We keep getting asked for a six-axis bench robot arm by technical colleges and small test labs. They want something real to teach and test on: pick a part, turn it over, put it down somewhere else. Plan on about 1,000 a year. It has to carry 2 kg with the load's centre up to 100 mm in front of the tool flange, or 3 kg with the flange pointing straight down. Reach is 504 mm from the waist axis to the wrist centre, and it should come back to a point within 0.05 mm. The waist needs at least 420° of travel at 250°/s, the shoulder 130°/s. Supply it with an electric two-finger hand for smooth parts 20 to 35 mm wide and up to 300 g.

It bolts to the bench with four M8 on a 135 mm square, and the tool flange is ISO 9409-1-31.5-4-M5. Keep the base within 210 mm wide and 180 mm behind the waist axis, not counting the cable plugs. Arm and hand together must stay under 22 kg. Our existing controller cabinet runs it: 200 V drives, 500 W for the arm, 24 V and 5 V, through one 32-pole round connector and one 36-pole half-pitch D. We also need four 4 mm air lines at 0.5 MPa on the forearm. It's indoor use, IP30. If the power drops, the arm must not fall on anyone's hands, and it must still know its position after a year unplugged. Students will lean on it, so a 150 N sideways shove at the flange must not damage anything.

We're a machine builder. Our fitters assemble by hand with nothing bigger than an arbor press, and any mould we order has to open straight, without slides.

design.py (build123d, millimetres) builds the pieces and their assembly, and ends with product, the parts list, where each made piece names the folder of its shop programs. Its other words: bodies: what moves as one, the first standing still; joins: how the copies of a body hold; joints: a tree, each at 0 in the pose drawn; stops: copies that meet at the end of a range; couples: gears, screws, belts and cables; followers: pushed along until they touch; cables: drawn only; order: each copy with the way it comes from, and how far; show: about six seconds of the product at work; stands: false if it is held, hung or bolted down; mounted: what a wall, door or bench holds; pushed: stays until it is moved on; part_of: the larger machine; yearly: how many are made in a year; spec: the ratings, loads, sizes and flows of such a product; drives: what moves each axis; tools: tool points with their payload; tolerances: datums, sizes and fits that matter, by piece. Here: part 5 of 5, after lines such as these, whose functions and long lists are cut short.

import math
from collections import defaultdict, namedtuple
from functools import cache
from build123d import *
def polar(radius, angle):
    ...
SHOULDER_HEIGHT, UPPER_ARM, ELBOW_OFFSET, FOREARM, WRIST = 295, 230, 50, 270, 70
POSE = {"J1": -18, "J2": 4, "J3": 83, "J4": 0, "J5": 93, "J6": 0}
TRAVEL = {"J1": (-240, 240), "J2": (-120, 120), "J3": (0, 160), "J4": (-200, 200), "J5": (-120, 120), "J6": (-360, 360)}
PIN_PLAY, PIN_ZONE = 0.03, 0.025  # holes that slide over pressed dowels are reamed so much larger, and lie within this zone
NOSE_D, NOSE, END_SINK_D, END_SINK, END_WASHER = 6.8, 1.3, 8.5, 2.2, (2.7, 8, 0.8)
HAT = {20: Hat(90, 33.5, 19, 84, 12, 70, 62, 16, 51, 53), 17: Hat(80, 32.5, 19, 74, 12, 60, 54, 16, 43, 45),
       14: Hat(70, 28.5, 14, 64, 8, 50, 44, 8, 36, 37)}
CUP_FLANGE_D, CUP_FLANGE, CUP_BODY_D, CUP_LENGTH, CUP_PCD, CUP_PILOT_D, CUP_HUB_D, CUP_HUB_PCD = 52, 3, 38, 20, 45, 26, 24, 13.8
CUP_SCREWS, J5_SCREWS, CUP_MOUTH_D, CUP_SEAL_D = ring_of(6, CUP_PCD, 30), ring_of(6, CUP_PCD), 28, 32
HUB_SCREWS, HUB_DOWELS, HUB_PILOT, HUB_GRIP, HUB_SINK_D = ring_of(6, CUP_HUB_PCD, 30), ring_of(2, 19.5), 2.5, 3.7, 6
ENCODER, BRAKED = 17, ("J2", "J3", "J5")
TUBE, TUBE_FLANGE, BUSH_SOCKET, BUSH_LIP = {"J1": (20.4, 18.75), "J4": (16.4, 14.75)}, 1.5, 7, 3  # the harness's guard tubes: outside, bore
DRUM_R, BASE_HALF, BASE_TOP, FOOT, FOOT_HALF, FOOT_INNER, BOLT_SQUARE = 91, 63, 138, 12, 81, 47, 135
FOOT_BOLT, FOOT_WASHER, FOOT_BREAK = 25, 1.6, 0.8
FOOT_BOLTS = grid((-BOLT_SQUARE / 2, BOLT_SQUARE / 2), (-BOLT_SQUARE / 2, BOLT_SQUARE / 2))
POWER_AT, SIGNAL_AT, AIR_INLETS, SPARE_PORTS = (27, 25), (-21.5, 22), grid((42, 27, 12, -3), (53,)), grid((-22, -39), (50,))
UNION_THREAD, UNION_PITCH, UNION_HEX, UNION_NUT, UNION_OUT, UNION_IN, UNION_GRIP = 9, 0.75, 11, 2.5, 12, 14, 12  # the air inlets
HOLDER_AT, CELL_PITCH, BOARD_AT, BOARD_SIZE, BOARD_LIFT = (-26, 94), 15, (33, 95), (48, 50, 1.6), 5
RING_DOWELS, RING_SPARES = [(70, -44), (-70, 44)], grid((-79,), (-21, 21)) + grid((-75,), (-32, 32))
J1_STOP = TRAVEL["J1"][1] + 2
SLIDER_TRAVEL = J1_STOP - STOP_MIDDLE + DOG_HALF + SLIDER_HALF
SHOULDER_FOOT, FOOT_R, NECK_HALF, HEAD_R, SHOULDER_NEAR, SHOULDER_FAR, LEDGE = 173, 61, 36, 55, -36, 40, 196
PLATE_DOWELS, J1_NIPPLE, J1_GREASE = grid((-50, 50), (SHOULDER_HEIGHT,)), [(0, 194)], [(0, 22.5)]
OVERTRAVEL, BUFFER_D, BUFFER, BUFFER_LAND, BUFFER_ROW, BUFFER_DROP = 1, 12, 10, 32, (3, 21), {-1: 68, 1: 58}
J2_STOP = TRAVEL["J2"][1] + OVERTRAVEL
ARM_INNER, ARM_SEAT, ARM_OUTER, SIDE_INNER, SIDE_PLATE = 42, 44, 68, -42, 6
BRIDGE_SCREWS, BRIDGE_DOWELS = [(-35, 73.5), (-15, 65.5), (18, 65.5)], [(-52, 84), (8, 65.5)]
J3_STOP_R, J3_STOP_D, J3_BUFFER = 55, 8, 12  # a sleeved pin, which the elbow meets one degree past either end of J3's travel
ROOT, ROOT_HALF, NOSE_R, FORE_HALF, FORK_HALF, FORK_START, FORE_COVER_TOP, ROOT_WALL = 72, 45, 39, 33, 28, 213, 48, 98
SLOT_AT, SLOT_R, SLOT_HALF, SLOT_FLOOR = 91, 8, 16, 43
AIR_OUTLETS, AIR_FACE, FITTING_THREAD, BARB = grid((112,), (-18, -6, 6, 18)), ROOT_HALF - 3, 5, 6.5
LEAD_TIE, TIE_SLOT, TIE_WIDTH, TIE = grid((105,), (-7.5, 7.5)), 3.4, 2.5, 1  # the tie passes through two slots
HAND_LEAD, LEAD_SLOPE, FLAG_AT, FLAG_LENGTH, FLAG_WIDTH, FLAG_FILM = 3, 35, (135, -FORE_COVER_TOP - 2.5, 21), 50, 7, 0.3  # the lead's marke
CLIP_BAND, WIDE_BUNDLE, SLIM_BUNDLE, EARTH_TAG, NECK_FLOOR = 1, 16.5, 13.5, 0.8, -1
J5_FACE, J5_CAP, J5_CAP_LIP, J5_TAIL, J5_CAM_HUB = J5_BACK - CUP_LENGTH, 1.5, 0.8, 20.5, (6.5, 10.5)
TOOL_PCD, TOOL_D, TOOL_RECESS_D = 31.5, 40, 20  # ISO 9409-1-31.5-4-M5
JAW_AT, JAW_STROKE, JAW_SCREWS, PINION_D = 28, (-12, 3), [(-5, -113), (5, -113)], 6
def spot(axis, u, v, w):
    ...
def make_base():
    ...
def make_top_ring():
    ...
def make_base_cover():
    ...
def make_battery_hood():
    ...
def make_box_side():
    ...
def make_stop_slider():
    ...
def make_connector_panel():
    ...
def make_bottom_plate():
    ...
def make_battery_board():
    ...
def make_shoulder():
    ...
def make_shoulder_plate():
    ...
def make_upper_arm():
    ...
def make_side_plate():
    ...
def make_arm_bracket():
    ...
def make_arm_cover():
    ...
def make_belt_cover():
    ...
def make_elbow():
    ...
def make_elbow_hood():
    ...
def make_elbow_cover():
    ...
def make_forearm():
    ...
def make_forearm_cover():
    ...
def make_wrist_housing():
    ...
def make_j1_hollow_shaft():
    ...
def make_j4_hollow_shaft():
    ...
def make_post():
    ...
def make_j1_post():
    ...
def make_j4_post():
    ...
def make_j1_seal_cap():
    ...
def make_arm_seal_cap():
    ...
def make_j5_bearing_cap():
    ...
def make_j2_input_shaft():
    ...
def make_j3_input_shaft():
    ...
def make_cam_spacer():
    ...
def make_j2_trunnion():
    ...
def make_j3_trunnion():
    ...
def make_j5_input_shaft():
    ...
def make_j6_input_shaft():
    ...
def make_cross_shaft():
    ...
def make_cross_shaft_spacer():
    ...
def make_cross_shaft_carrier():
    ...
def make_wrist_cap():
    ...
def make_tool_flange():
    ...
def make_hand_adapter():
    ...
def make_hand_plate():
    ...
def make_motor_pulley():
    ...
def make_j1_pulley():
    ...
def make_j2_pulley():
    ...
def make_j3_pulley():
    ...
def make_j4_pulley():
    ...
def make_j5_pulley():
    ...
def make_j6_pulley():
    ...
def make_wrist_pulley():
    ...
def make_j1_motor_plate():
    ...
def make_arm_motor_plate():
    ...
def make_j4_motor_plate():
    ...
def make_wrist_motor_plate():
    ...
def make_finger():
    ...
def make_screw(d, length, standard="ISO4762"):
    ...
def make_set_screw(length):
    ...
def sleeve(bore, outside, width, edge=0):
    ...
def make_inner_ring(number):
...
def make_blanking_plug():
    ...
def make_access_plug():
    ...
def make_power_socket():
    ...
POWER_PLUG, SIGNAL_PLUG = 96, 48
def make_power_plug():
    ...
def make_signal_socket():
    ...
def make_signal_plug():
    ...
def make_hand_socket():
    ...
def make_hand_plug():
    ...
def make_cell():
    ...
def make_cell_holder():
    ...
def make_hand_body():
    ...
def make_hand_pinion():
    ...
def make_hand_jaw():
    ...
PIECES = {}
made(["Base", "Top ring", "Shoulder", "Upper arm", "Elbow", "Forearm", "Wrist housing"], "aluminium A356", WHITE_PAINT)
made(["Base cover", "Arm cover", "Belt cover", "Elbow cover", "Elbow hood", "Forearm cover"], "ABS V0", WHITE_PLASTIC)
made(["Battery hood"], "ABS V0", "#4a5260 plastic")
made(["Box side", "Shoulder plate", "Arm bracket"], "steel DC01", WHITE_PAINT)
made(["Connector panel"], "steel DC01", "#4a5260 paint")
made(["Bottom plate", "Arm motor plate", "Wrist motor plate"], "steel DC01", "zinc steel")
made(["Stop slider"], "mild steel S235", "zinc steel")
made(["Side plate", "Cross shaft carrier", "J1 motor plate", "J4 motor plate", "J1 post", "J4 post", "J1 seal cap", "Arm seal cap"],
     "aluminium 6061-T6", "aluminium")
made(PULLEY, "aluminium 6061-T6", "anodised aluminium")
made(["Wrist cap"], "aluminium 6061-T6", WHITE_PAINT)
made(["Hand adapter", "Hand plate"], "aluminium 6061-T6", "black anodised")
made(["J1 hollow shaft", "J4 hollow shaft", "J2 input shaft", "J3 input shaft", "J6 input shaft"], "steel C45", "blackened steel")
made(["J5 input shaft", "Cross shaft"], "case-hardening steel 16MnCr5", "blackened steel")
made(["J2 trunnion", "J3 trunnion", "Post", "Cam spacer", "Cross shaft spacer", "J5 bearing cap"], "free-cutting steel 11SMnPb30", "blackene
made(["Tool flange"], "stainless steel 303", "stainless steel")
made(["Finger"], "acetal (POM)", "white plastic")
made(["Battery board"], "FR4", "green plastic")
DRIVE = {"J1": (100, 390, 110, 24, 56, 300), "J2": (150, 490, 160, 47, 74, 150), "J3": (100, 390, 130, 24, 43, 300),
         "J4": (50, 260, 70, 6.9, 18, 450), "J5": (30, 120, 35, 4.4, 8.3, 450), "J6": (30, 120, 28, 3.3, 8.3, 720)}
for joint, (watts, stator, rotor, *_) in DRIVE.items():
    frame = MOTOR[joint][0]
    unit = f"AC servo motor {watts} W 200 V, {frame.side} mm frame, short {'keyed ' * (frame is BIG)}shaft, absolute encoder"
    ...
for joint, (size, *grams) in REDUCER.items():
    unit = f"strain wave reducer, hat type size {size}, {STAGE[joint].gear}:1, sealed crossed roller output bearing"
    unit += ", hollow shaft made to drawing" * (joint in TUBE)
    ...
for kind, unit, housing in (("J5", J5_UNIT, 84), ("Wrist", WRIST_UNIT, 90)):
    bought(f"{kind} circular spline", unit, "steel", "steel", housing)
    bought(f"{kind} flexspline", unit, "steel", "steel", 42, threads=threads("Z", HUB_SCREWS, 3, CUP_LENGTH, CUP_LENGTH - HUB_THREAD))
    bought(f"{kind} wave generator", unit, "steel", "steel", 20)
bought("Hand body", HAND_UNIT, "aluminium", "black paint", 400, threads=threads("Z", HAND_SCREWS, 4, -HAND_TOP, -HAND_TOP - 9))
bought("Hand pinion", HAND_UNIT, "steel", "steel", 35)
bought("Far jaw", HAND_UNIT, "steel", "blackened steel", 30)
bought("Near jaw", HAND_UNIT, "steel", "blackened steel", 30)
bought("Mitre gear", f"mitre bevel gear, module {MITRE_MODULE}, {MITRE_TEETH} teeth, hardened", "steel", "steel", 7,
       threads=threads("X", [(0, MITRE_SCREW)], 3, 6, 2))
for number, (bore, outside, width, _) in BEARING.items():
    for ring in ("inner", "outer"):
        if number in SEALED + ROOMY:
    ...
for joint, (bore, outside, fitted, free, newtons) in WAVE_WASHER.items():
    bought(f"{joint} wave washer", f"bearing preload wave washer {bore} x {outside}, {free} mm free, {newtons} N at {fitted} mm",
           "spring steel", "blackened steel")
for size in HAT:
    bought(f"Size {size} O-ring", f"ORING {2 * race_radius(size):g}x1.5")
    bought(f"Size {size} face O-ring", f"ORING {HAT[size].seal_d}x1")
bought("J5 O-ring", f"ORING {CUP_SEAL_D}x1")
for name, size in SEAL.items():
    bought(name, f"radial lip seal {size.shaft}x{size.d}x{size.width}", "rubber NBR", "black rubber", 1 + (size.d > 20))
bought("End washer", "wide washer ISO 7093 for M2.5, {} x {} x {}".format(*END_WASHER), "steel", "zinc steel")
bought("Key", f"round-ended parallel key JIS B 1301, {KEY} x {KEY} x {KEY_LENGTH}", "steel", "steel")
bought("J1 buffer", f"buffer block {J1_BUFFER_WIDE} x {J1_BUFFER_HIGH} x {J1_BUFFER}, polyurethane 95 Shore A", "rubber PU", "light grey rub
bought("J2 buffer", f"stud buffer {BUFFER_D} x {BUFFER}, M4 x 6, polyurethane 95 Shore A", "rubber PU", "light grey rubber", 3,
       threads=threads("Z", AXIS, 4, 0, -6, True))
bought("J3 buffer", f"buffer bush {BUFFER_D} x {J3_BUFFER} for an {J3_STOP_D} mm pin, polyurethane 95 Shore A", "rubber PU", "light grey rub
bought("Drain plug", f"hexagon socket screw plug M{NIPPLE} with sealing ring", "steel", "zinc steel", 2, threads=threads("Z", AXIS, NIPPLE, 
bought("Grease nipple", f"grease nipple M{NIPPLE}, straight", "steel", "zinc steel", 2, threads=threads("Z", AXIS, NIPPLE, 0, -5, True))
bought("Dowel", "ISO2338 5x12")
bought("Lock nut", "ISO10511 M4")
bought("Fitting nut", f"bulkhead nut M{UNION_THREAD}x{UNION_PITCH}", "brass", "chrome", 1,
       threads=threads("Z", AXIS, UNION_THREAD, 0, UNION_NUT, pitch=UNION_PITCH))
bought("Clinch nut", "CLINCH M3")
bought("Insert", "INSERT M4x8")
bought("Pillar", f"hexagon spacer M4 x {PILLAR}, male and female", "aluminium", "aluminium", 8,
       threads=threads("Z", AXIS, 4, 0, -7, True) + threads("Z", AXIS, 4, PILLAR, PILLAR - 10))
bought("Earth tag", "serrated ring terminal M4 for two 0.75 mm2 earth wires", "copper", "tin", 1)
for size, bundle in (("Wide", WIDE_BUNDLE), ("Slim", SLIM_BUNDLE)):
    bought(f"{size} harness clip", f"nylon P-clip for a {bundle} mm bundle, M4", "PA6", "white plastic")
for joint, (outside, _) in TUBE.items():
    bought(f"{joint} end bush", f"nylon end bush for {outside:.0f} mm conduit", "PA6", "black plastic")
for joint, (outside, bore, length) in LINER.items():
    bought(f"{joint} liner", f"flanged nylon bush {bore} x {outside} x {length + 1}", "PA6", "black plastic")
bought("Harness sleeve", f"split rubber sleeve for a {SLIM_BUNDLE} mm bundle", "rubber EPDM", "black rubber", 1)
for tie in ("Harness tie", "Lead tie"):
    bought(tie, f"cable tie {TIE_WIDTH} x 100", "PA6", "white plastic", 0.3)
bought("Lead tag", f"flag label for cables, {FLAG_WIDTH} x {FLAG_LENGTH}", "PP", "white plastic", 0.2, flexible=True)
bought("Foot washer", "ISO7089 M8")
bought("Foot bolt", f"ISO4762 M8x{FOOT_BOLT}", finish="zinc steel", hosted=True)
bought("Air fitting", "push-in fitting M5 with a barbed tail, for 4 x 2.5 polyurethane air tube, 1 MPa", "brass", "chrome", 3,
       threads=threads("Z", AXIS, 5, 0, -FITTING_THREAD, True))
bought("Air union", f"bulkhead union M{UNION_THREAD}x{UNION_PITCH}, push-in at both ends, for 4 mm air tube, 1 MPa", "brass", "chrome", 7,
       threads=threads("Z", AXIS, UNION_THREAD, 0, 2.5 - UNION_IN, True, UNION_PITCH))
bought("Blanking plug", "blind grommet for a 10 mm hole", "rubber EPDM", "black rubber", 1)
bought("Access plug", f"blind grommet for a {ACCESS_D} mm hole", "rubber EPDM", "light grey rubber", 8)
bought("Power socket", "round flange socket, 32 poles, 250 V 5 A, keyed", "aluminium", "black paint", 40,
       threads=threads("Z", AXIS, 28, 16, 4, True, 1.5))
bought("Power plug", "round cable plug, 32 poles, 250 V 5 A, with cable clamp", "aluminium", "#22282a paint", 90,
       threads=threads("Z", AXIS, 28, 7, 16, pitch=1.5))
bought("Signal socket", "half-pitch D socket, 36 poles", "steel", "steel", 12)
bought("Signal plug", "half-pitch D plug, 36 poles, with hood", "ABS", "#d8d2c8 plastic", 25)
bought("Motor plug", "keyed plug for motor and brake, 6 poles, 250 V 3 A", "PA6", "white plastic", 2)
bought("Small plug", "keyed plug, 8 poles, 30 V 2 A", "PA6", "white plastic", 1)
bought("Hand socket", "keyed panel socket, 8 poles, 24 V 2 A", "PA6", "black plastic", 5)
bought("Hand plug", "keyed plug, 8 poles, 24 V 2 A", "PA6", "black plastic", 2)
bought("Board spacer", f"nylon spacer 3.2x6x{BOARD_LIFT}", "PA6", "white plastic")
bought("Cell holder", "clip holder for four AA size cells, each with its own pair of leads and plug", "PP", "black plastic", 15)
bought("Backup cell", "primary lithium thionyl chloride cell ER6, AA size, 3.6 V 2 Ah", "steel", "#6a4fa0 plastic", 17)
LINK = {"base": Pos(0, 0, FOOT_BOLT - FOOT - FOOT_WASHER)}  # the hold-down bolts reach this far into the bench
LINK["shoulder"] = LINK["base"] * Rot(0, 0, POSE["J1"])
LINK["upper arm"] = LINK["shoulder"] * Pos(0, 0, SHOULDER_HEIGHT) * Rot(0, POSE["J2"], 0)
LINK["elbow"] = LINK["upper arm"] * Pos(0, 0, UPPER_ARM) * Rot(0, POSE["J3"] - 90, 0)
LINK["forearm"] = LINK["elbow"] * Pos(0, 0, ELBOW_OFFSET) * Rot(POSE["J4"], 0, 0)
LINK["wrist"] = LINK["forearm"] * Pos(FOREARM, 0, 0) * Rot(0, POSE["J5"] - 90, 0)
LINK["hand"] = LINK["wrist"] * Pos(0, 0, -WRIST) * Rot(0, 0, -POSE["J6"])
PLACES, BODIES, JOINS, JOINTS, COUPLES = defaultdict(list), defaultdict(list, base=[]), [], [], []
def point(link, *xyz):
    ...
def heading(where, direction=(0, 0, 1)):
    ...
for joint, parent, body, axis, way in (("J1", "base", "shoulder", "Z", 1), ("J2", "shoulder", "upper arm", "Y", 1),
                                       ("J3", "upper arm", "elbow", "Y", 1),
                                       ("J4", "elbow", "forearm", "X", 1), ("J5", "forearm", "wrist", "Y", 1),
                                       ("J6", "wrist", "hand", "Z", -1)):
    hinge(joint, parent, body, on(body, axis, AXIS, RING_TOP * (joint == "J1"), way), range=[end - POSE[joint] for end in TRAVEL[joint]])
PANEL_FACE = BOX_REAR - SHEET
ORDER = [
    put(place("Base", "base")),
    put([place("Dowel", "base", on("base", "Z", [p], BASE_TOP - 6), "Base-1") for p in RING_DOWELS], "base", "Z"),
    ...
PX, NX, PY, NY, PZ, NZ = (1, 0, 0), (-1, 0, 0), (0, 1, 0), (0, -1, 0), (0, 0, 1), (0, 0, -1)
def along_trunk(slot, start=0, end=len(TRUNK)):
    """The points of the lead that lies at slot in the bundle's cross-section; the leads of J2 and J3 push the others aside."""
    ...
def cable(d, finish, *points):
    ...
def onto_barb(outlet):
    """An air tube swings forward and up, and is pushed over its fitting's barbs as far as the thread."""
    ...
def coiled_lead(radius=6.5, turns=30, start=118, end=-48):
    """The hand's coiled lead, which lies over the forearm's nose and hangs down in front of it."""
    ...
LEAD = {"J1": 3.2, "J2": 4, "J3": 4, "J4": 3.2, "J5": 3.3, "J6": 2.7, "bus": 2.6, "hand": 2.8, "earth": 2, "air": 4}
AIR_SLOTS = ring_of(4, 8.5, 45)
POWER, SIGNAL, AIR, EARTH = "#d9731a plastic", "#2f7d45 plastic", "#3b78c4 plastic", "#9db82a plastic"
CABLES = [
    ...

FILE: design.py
    *[cable(LEAD["air"], AIR, ("base", (PANEL_FACE + UNION_IN - UNION_GRIP, *inlet), PX), ("base", (PANEL_FACE + UNION_IN, *inlet), PX),
            *along_trunk(slot), *onto_barb(outlet))
      for inlet, slot, outlet in zip(AIR_INLETS, [AIR_SLOTS[k] for k in (0, 3, 1, 2)], [AIR_OUTLETS[k] for k in (1, 2, 0, 3)])],
    cable(HAND_LEAD, "black rubber", ("forearm", (SLOT_AT, -FORE_COVER_TOP - 1, 0), (1, -0.8, 0)),
          ("forearm", (LEAD_TIE[0][0], -FORE_COVER_TOP - 1.5, 0), (1, 0, 0.2)), ("forearm", FLAG_AT, spot("Y", *polar(1, LEAD_SLOPE), 0)),
          ("forearm", (178, -FORE_COVER_TOP - 2, 41), (1, 0.3, 0.55)), ("forearm", (228, -22, 58), (1, 1, 0)), *coiled_lead(),
          ("hand", (78, 8, -14), (0.2, -0.6, -1)), ("hand", (60, -8, -32), NX), ("hand", (20, -8, -32), NX)),
    cable(14, "black rubber", ("base", (PANEL_FACE - POWER_PLUG, *POWER_AT), NX), ("base", (-330, 8, 7), (-1, -0.1, 0))),
    cable(8, "#d8d2c8 plastic", ("base", (PANEL_FACE - SIGNAL_PLUG, *SIGNAL_AT), NX), ("base", (-310, -12, 4), NX))]


ANCHORS = [f"Foot bolt-{k + 1}" for k in range(len(FOOT_BOLTS))]


def dowelled(axis, face, on_face, inward, dowel_holes, pilot=()):
    """The face is datum A, and its pilot, or else its first dowel hole, datum B; the holes are placed closely from these."""
    bores = [list(spot(axis, *p, face + depth)) for points, depth in ((pilot, -inward), (dowel_holes, inward)) for p in points]
    return {"general": "ISO 2768-mK", "datums": [list(spot(axis, *on_face, face)), *bores[:2]],
            "features": [{"at": at, "size": "H7", "position": PIN_ZONE} for at in bores]}


HUB_FACE, HUB_RIM = (0, CUP_HUB_D / 2 - 1), [(0, CUP_HUB_D / 2)]
TOLERANCES = {"Base": dowelled("Z", BASE_TOP, (-70, 0), -1, RING_DOWELS),
              "Top ring": dowelled("Z", BASE_TOP, (-70, 0), 1, RING_DOWELS),
              "Shoulder": dowelled("Y", SHOULDER_NEAR, (0, SHOULDER_HEIGHT + 50), 1, PLATE_DOWELS),
              "Shoulder plate": dowelled("Y", SHOULDER_NEAR, (0, SHOULDER_HEIGHT + 50), -1, PLATE_DOWELS),
              "Upper arm": dowelled("Y", SIDE_INNER, (0, 65), 1, BRIDGE_DOWELS),
              "Side plate": dowelled("Y", SIDE_INNER, (0, 65), -1, BRIDGE_DOWELS),
              "Wrist housing": dowelled("Y", J5_FACE, HUB_FACE, -1, HUB_DOWELS, HUB_RIM),
              "Tool flange": dowelled("Z", 0, HUB_FACE, 1, HUB_DOWELS, HUB_RIM)}


def copies(name, piece):
    return [where * piece for where in PLACES[name]]


if __name__ == "__main__":
    assembly = Compound(children=[
        *copies("Base", make_base()),  # Base
        *copies("Top ring", make_top_ring()),  # Top ring
        *copies("Shoulder", make_shoulder()),  # Shoulder
        *copies("Upper arm", make_upper_arm()),  # Upper arm
        *copies("Elbow", make_elbow()),  # Elbow
        *copies("Forearm", make_forearm()),  # Forearm
        *copies("Wrist housing", make_wrist_housing()),  # Wrist housing
        *copies("Base cover", make_base_cover()),  # Base cover
        *copies("Arm cover", make_arm_cover()),  # Arm cover
        *copies("Belt cover", make_belt_cover()),  # Belt cover
        *copies("Elbow cover", make_elbow_cover()),  # Elbow cover
        *copies("Elbow hood", make_elbow_hood()),  # Elbow hood
        *copies("Forearm cover", make_forearm_cover()),  # Forearm cover
        *copies("Battery hood", make_battery_hood()),  # Battery hood
        *copies("Box side", make_box_side()),  # Box side
        *copies("Shoulder plate", make_shoulder_plate()),  # Shoulder plate
        *copies("Arm bracket", make_arm_bracket()),  # Arm bracket
        *copies("Connector panel", make_connector_panel()),  # Connector panel
        *copies("Bottom plate", make_bottom_plate()),  # Bottom plate
        *copies("J1 motor plate", make_j1_motor_plate()),  # J1 motor plate
        *copies("Arm motor plate", make_arm_motor_plate()),  # Arm motor plate
        *copies("J4 motor plate", make_j4_motor_plate()),  # J4 motor plate
        *copies("Wrist motor plate", make_wrist_motor_plate()),  # Wrist motor plate
        *copies("Side plate", make_side_plate()),  # Side plate
        *copies("Cross shaft carrier", make_cross_shaft_carrier()),  # Cross shaft carrier
        *copies("Motor pulley", make_motor_pulley()),  # Motor pulley
        *copies("J1 pulley", make_j1_pulley()),  # J1 pulley
        *copies("J2 pulley", make_j2_pulley()),  # J2 pulley
        *copies("J3 pulley", make_j3_pulley()),  # J3 pulley
        *copies("J4 pulley", make_j4_pulley()),  # J4 pulley
        *copies("Wrist pulley", make_wrist_pulley()),  # Wrist pulley
        *copies("J5 pulley", make_j5_pulley()),  # J5 pulley
        *copies("J6 pulley", make_j6_pulley()),  # J6 pulley
        *copies("Wrist cap", make_wrist_cap()),  # Wrist cap
        *copies("Hand adapter", make_hand_adapter()),  # Hand adapter
        *copies("Hand plate", make_hand_plate()),  # Hand plate
        *copies("J1 hollow shaft", make_j1_hollow_shaft()),  # J1 hollow shaft
        *copies("J4 hollow shaft", make_j4_hollow_shaft()),  # J4 hollow shaft
        *copies("J2 input shaft", make_j2_input_shaft()),  # J2 input shaft
        *copies("J3 input shaft", make_j3_input_shaft()),  # J3 input shaft
        *copies("J5 input shaft", make_j5_input_shaft()),  # J5 input shaft
        *copies("J6 input shaft", make_j6_input_shaft()),  # J6 input shaft
        *copies("Cross shaft", make_cross_shaft()),  # Cross shaft
        *copies("J2 trunnion", make_j2_trunnion()),  # J2 trunnion
        *copies("J3 trunnion", make_j3_trunnion()),  # J3 trunnion
        *copies("Post", make_post()),  # Post
        *copies("J1 post", make_j1_post()),  # J1 post
        *copies("J4 post", make_j4_post()),  # J4 post
        *copies("J1 seal cap", make_j1_seal_cap()),  # J1 seal cap
        *copies("Arm seal cap", make_arm_seal_cap()),  # Arm seal cap
        *copies("J5 bearing cap", make_j5_bearing_cap()),  # J5 bearing cap
        *copies("Stop slider", make_stop_slider()),  # Stop slider
        *copies("Cross shaft spacer", make_cross_shaft_spacer()),  # Cross shaft spacer
        *copies("Cam spacer", make_cam_spacer()),  # Cam spacer
        *copies("Tool flange", make_tool_flange()),  # Tool flange
        *copies("Finger", make_finger()),  # Finger
        *copies("Battery board", make_battery_board()),  # Battery board
        *copies("J1 motor", make_stator("J1")),  # J1 motor
        *copies("J1 rotor", make_rotor("J1")),  # J1 rotor
        *copies("J1 encoder", make_encoder("J1")),  # J1 encoder
        *copies("J1 belt", make_belt("J1")),  # J1 belt
        *copies("J2 motor", make_stator("J2")),  # J2 motor
        *copies("J2 rotor", make_rotor("J2")),  # J2 rotor
        *copies("J2 encoder", make_encoder("J2")),  # J2 encoder
        *copies("J2 brake", make_brake("J2")),  # J2 brake
        *copies("J2 belt", make_belt("J2")),  # J2 belt
        *copies("J3 motor", make_stator("J3")),  # J3 motor
        *copies("J3 rotor", make_rotor("J3")),  # J3 rotor
        *copies("J3 encoder", make_encoder("J3")),  # J3 encoder
        *copies("J3 brake", make_brake("J3")),  # J3 brake
        *copies("J3 belt", make_belt("J3")),  # J3 belt
        *copies("J4 motor", make_stator("J4")),  # J4 motor
        *copies("J4 rotor", make_rotor("J4")),  # J4 rotor
        *copies("J4 encoder", make_encoder("J4")),  # J4 encoder
        *copies("J4 belt", make_belt("J4")),  # J4 belt
        *copies("J5 motor", make_stator("J5")),  # J5 motor
        *copies("J5 rotor", make_rotor("J5")),  # J5 rotor
        *copies("J5 encoder", make_encoder("J5")),  # J5 encoder
        *copies("J5 brake", make_brake("J5")),  # J5 brake
        *copies("J5 belt", make_belt("J5")),  # J5 belt
        *copies("J6 motor", make_stator("J6")),  # J6 motor
        *copies("J6 rotor", make_rotor("J6")),  # J6 rotor
        *copies("J6 encoder", make_encoder("J6")),  # J6 encoder
        *copies("J6 belt", make_belt("J6")),  # J6 belt
        *copies("J1 flexspline", make_flexspline(20)),  # J1 flexspline
        *copies("J1 circular spline", make_circular_spline(20)),  # J1 circular spline
        *copies("J1 wave generator", make_wave_generator(20, 21, J1_SHAFT)),  # J1 wave generator
        *copies("J2 flexspline", make_flexspline(20)),  # J2 flexspline
        *copies("J2 circular spline", make_circular_spline(20)),  # J2 circular spline
        *copies("J2 wave generator", make_wave_generator(20, 9)),  # J2 wave generator
        *copies("J3 flexspline", make_flexspline(17)),  # J3 flexspline
        *copies("J3 circular spline", make_circular_spline(17)),  # J3 circular spline
        *copies("J3 wave generator", make_wave_generator(17, 8)),  # J3 wave generator
        *copies("J4 flexspline", make_flexspline(14)),  # J4 flexspline
        *copies("J4 circular spline", make_circular_spline(14)),  # J4 circular spline
        *copies("J4 wave generator", make_wave_generator(14, 17, J4_SHAFT)),  # J4 wave generator
        *copies("J5 circular spline", make_j5_circular_spline()),  # J5 circular spline
        *copies("J5 flexspline", make_j5_flexspline()),  # J5 flexspline
        *copies("J5 wave generator", make_j5_wave_generator()),  # J5 wave generator
        *copies("Wrist circular spline", make_wrist_circular_spline()),  # Wrist circular spline
        *copies("Wrist flexspline", make_wrist_flexspline()),  # Wrist flexspline
        *copies("Wrist wave generator", make_wrist_wave_generator()),  # Wrist wave generator
        *copies("Hand body", make_hand_body()),  # Hand body
        *copies("Hand pinion", make_hand_pinion()),  # Hand pinion
        *copies("Far jaw", make_hand_jaw()),  # Far jaw
        *copies("Near jaw", make_hand_jaw()),  # Near jaw
        *copies("Mitre gear", make_mitre_gear()),  # Mitre gear
        *copies("Bearing 685 inner", make_inner_ring("685")),  # Bearing 685 inner
        *copies("Bearing 685 outer", make_outer_ring("685")),  # Bearing 685 outer
        *copies("Bearing 686 inner", make_inner_ring("686")),  # Bearing 686 inner
        *copies("Bearing 686 outer", make_outer_ring("686")),  # Bearing 686 outer
        *copies("Bearing 698 inner", make_inner_ring("698")),  # Bearing 698 inner
        *copies("Bearing 698 outer", make_outer_ring("698")),  # Bearing 698 outer
        *copies("Bearing 6804 inner", make_inner_ring("6804")),  # Bearing 6804 inner
        *copies("Bearing 6804 outer", make_outer_ring("6804")),  # Bearing 6804 outer
        *copies("Bearing 6804RS inner", make_inner_ring("6804RS")),  # Bearing 6804RS inner
        *copies("Bearing 6804RS outer", make_outer_ring("6804RS")),  # Bearing 6804RS outer
        *copies("Bearing 6805 inner", make_inner_ring("6805")),  # Bearing 6805 inner
        *copies("Bearing 6805 outer", make_outer_ring("6805")),  # Bearing 6805 outer
        *copies("Bearing 6805RS inner", make_inner_ring("6805RS")),  # Bearing 6805RS inner
        *copies("Bearing 6805RS outer", make_outer_ring("6805RS")),  # Bearing 6805RS outer
        *copies("Bearing 684 inner", make_inner_ring("684")),  # Bearing 684 inner
        *copies("Bearing 684 outer", make_outer_ring("684")),  # Bearing 684 outer
        *copies("Bearing F698 inner", make_inner_ring("F698")),  # Bearing F698 inner
        *copies("Bearing F698 outer", make_outer_ring("F698")),  # Bearing F698 outer
        *copies("Bearing F6805 inner", make_inner_ring("F6805")),  # Bearing F6805 inner
        *copies("Bearing F6805 outer", make_outer_ring("F6805")),  # Bearing F6805 outer
        *copies("J4 wave washer", make_wave_washer("J4")),  # J4 wave washer
        *copies("J5 wave washer", make_wave_washer("J5")),  # J5 wave washer
        *copies("Size 20 O-ring", make_o_ring(2 * race_radius(20), 1.5)),  # Size 20 O-ring
        *copies("Size 20 face O-ring", make_o_ring(HAT[20].seal_d, 1)),  # Size 20 face O-ring
        *copies("Size 17 O-ring", make_o_ring(2 * race_radius(17), 1.5)),  # Size 17 O-ring
        *copies("Size 17 face O-ring", make_o_ring(HAT[17].seal_d, 1)),  # Size 17 face O-ring
        *copies("Size 14 O-ring", make_o_ring(2 * race_radius(14), 1.5)),  # Size 14 O-ring
        *copies("Size 14 face O-ring", make_o_ring(HAT[14].seal_d, 1)),  # Size 14 face O-ring
        *copies("J5 O-ring", make_o_ring(CUP_SEAL_D, 1)),  # J5 O-ring
        *copies("Input seal", make_lip_seal("Input seal")),  # Input seal
        *copies("J1 seal", make_lip_seal("J1 seal")),  # J1 seal
        *copies("J1 tail seal", make_lip_seal("J1 tail seal")),  # J1 tail seal
        *copies("J4 seal", make_lip_seal("J4 seal")),  # J4 seal
        *copies("J4 tail seal", make_lip_seal("J4 tail seal")),  # J4 tail seal
        *copies("Wrist seal", make_lip_seal("Wrist seal")),  # Wrist seal
        *copies("Dowel", sleeve(0, 5, 12, 0.5)),  # Dowel
        *copies("Dowel 2.5x8", sleeve(0, 2.5, 8, 0.25)),  # Dowel 2.5x8
        *copies("Dowel 4x10", sleeve(0, 4, 10, 0.4)),  # Dowel 4x10
        *copies("Dowel 8x30", sleeve(0, 8, 30, 0.8)),  # Dowel 8x30
        *copies("Key", make_key()),  # Key
        *copies("End washer", sleeve(*END_WASHER)),  # End washer
        *copies("J1 buffer", make_j1_buffer()),  # J1 buffer
        *copies("J2 buffer", make_j2_buffer()),  # J2 buffer
        *copies("J3 buffer", sleeve(J3_STOP_D - 0.3, BUFFER_D, J3_BUFFER)),  # J3 buffer
        *copies("Grease nipple", make_grease_nipple()),  # Grease nipple
        *copies("Drain plug", make_drain_plug()),  # Drain plug
        *copies("Lock nut", make_lock_nut()),  # Lock nut
        *copies("Fitting nut", make_fitting_nut()),  # Fitting nut
        *copies("Clinch nut", make_clinch_nut()),  # Clinch nut
        *copies("Insert", make_insert()),  # Insert
        *copies("Pillar", make_pillar()),  # Pillar
        *copies("Earth tag", make_earth_tag()),  # Earth tag
        *copies("Wide harness clip", make_harness_clip(WIDE_BUNDLE)),  # Wide harness clip
        *copies("Slim harness clip", make_harness_clip(SLIM_BUNDLE)),  # Slim harness clip
        *copies("J1 end bush", make_end_bush("J1")),  # J1 end bush
        *copies("J4 end bush", make_end_bush("J4")),  # J4 end bush
        *copies("J2 liner", make_liner("J2")),  # J2 liner
        *copies("J3 liner", make_liner("J3")),  # J3 liner
        *copies("Harness sleeve", sleeve(SLIM_BUNDLE - 0.5, TUBE["J4"][1], 6)),  # Harness sleeve
        *copies("Harness tie", make_harness_tie()),  # Harness tie
        *copies("Lead tie", make_lead_tie()),  # Lead tie
        *copies("Lead tag", make_lead_tag()),  # Lead tag
        *copies("Foot washer", sleeve(8.4, 16, FOOT_WASHER)),  # Foot washer
        *copies("Foot bolt", make_screw(8, FOOT_BOLT)),  # Foot bolt
        *copies("Air fitting", make_air_fitting()),  # Air fitting
        *copies("Air union", make_air_union()),  # Air union
        *copies("Blanking plug", make_blanking_plug()),  # Blanking plug
        *copies("Access plug", make_access_plug()),  # Access plug
        *copies("Power socket", make_power_socket()),  # Power socket
        *copies("Power plug", make_power_plug()),  # Power plug
        *copies("Signal socket", make_signal_socket()),  # Signal socket
        *copies("Signal plug", make_signal_plug()),  # Signal plug
        *copies("Motor plug", make_plug("Motor plug")),  # Motor plug
        *copies("Small plug", make_plug("Small plug")),  # Small plug
        *copies("Hand socket", make_hand_socket()),  # Hand socket
        *copies("Hand plug", make_hand_plug()),  # Hand plug
        *copies("Board spacer", sleeve(3.2, 6, BOARD_LIFT)),  # Board spacer
        *copies("Cell holder", make_cell_holder()),  # Cell holder
        *copies("Backup cell", make_cell()),  # Backup cell
        *copies("Button screw M2.5x5", make_screw(2.5, 5, "ISO7380")),  # Button screw M2.5x5
        *copies("Button screw M2.5x6", make_screw(2.5, 6, "ISO7380")),  # Button screw M2.5x6
        *copies("Button screw M3x6", make_screw(3, 6, "ISO7380")),  # Button screw M3x6
        *copies("Button screw M3x8", make_screw(3, 8, "ISO7380")),  # Button screw M3x8
        *copies("Button screw M4x10", make_screw(4, 10, "ISO7380")),  # Button screw M4x10
        *copies("Button screw M4x35", make_screw(4, 35, "ISO7380")),  # Button screw M4x35
        *copies("Screw M2.5x10", make_screw(2.5, 10)),  # Screw M2.5x10
        *copies("Screw M2.5x20", make_screw(2.5, 20)),  # Screw M2.5x20
        *copies("Screw M2.5x6", make_screw(2.5, 6)),  # Screw M2.5x6
        *copies("Screw M2.5x8", make_screw(2.5, 8)),  # Screw M2.5x8
        *copies("Screw M3x10", make_screw(3, 10)),  # Screw M3x10
        *copies("Screw M3x12", make_screw(3, 12)),  # Screw M3x12
        *copies("Screw M3x16", make_screw(3, 16)),  # Screw M3x16
        *copies("Screw M3x20", make_screw(3, 20)),  # Screw M3x20
        *copies("Screw M3x25", make_screw(3, 25)),  # Screw M3x25
        *copies("Screw M3x30", make_screw(3, 30)),  # Screw M3x30
        *copies("Screw M3x8", make_screw(3, 8)),  # Screw M3x8
        *copies("Screw M4x10", make_screw(4, 10)),  # Screw M4x10
        *copies("Screw M4x12", make_screw(4, 12)),  # Screw M4x12
        *copies("Screw M4x16", make_screw(4, 16)),  # Screw M4x16
        *copies("Screw M4x35", make_screw(4, 35)),  # Screw M4x35
        *copies("Screw M4x45", make_screw(4, 45)),  # Screw M4x45
        *copies("Screw M4x6", make_screw(4, 6)),  # Screw M4x6
        *copies("Screw M4x8", make_screw(4, 8)),  # Screw M4x8
        *copies("Screw M5x12", make_screw(5, 12)),  # Screw M5x12
        *copies("Screw M5x16", make_screw(5, 16)),  # Screw M5x16
        *copies("Set screw M3x3", make_set_screw(3)),  # Set screw M3x3
        *copies("Set screw M3x4", make_set_screw(4)),  # Set screw M3x4
        *copies("Set screw M3x6", make_set_screw(6)),  # Set screw M3x6
    ])

product = {
    "name": "Six-axis articulated robot, 2 kg, 504 mm reach",
    "yearly": 1000,
    "pieces": PIECES,
    "bodies": dict(BODIES),
    "joins": JOINS,
    "joints": JOINTS,
    "couples": COUPLES,
    "followers": [{"joint": "stop slider", "between": ["Stop slider-1", "Shoulder-1"], "pushed": True}],
    "stops": [{"joint": joint, "at": at, "between": between} for joint, at, *between in (
        ("stop slider", -SLIDER_TRAVEL, "Stop slider-1", "J1 buffer-1"), ("stop slider", SLIDER_TRAVEL, "Stop slider-1", "J1 buffer-2"),
        *[("J1", side * J1_STOP - POSE["J1"], "Shoulder-1", "Stop slider-1") for side in (-1, 1)],
        ("J2", -J2_STOP - POSE["J2"], "J2 buffer-1", "Shoulder-1"), ("J2", J2_STOP - POSE["J2"], "J2 buffer-3", "Shoulder-1"),
        *[("J3", end + past - POSE["J3"], "Elbow-1", "J3 buffer-1") for end, past in zip(TRAVEL["J3"], (-OVERTRAVEL, OVERTRAVEL))],
        *[(jaw, end, f"{jaw.capitalize()}-1", "Hand body-1") for jaw in ("far jaw", "near jaw") for end in JAW_STROKE])],
    "drives": [{"joint": joint, "by": [f"{joint} motor-1", f"{joint} rotor-1"], "rated": rated, "peak": peak, "speed": speed,
                "brake": joint in BRAKED,
                **({"with": "J5"} if joint == "J6" else {})} for joint, (*_, rated, peak, speed) in DRIVE.items()]
              + [{"joint": "far jaw", "by": ["Hand body-1", "Hand pinion-1"], "rated": 40, "peak": 40, "speed": 50}],
    "tools": [{"on": "Tool flange-1", "at": point("hand", 0, 0, 0), "payload_kg": 2}],
    "tolerances": TOLERANCES,
    "cables": CABLES,
    "order": ORDER,
    "show": [
        {"move": {"J1": -12, "J2": 38, "J3": 8, "J5": -46, "far jaw": 3}, "seconds": 1.2},
        {"move": {"far jaw": -9}, "seconds": 0.4},
        {"move": {"J1": 30, "J2": -10, "J3": -15, "J4": 80, "J5": -40, "J6": 120}, "seconds": 1.4},
        {"move": {"J1": 75, "J2": 32, "J3": 20, "J4": 0, "J5": -52, "J6": 90}, "seconds": 1.4},
        {"move": {"far jaw": 3}, "seconds": 0.4},
        {"move": {"J1": 0, "J2": 0, "J3": 0, "J5": 0, "J6": 0, "far jaw": 0}, "seconds": 1.4}],
    "stands": False,
    "part_of": "robot cell with its bench",
    "mounted": ["Base-1", *ANCHORS],
    "spec": {"grams": 19700, "volts": 200, "watts": 500, "ip": 30,  # 19 kg, and an estimated 0.7 kg of hand and adapter
             "loads": [{"on": "Tool flange-1", "newtons": 30, "way": [0, 0, -1]},  # 3 kg with the flange down
                       {"on": "Tool flange-1", "newtons": 150, "way": heading(LINK["shoulder"], PY)}],  # a push from the side
             "mates": [["Tool flange-1", f"PCD {TOOL_PCD}"], ["Base-1", f"holes {BOLT_SQUARE}"]]},
}
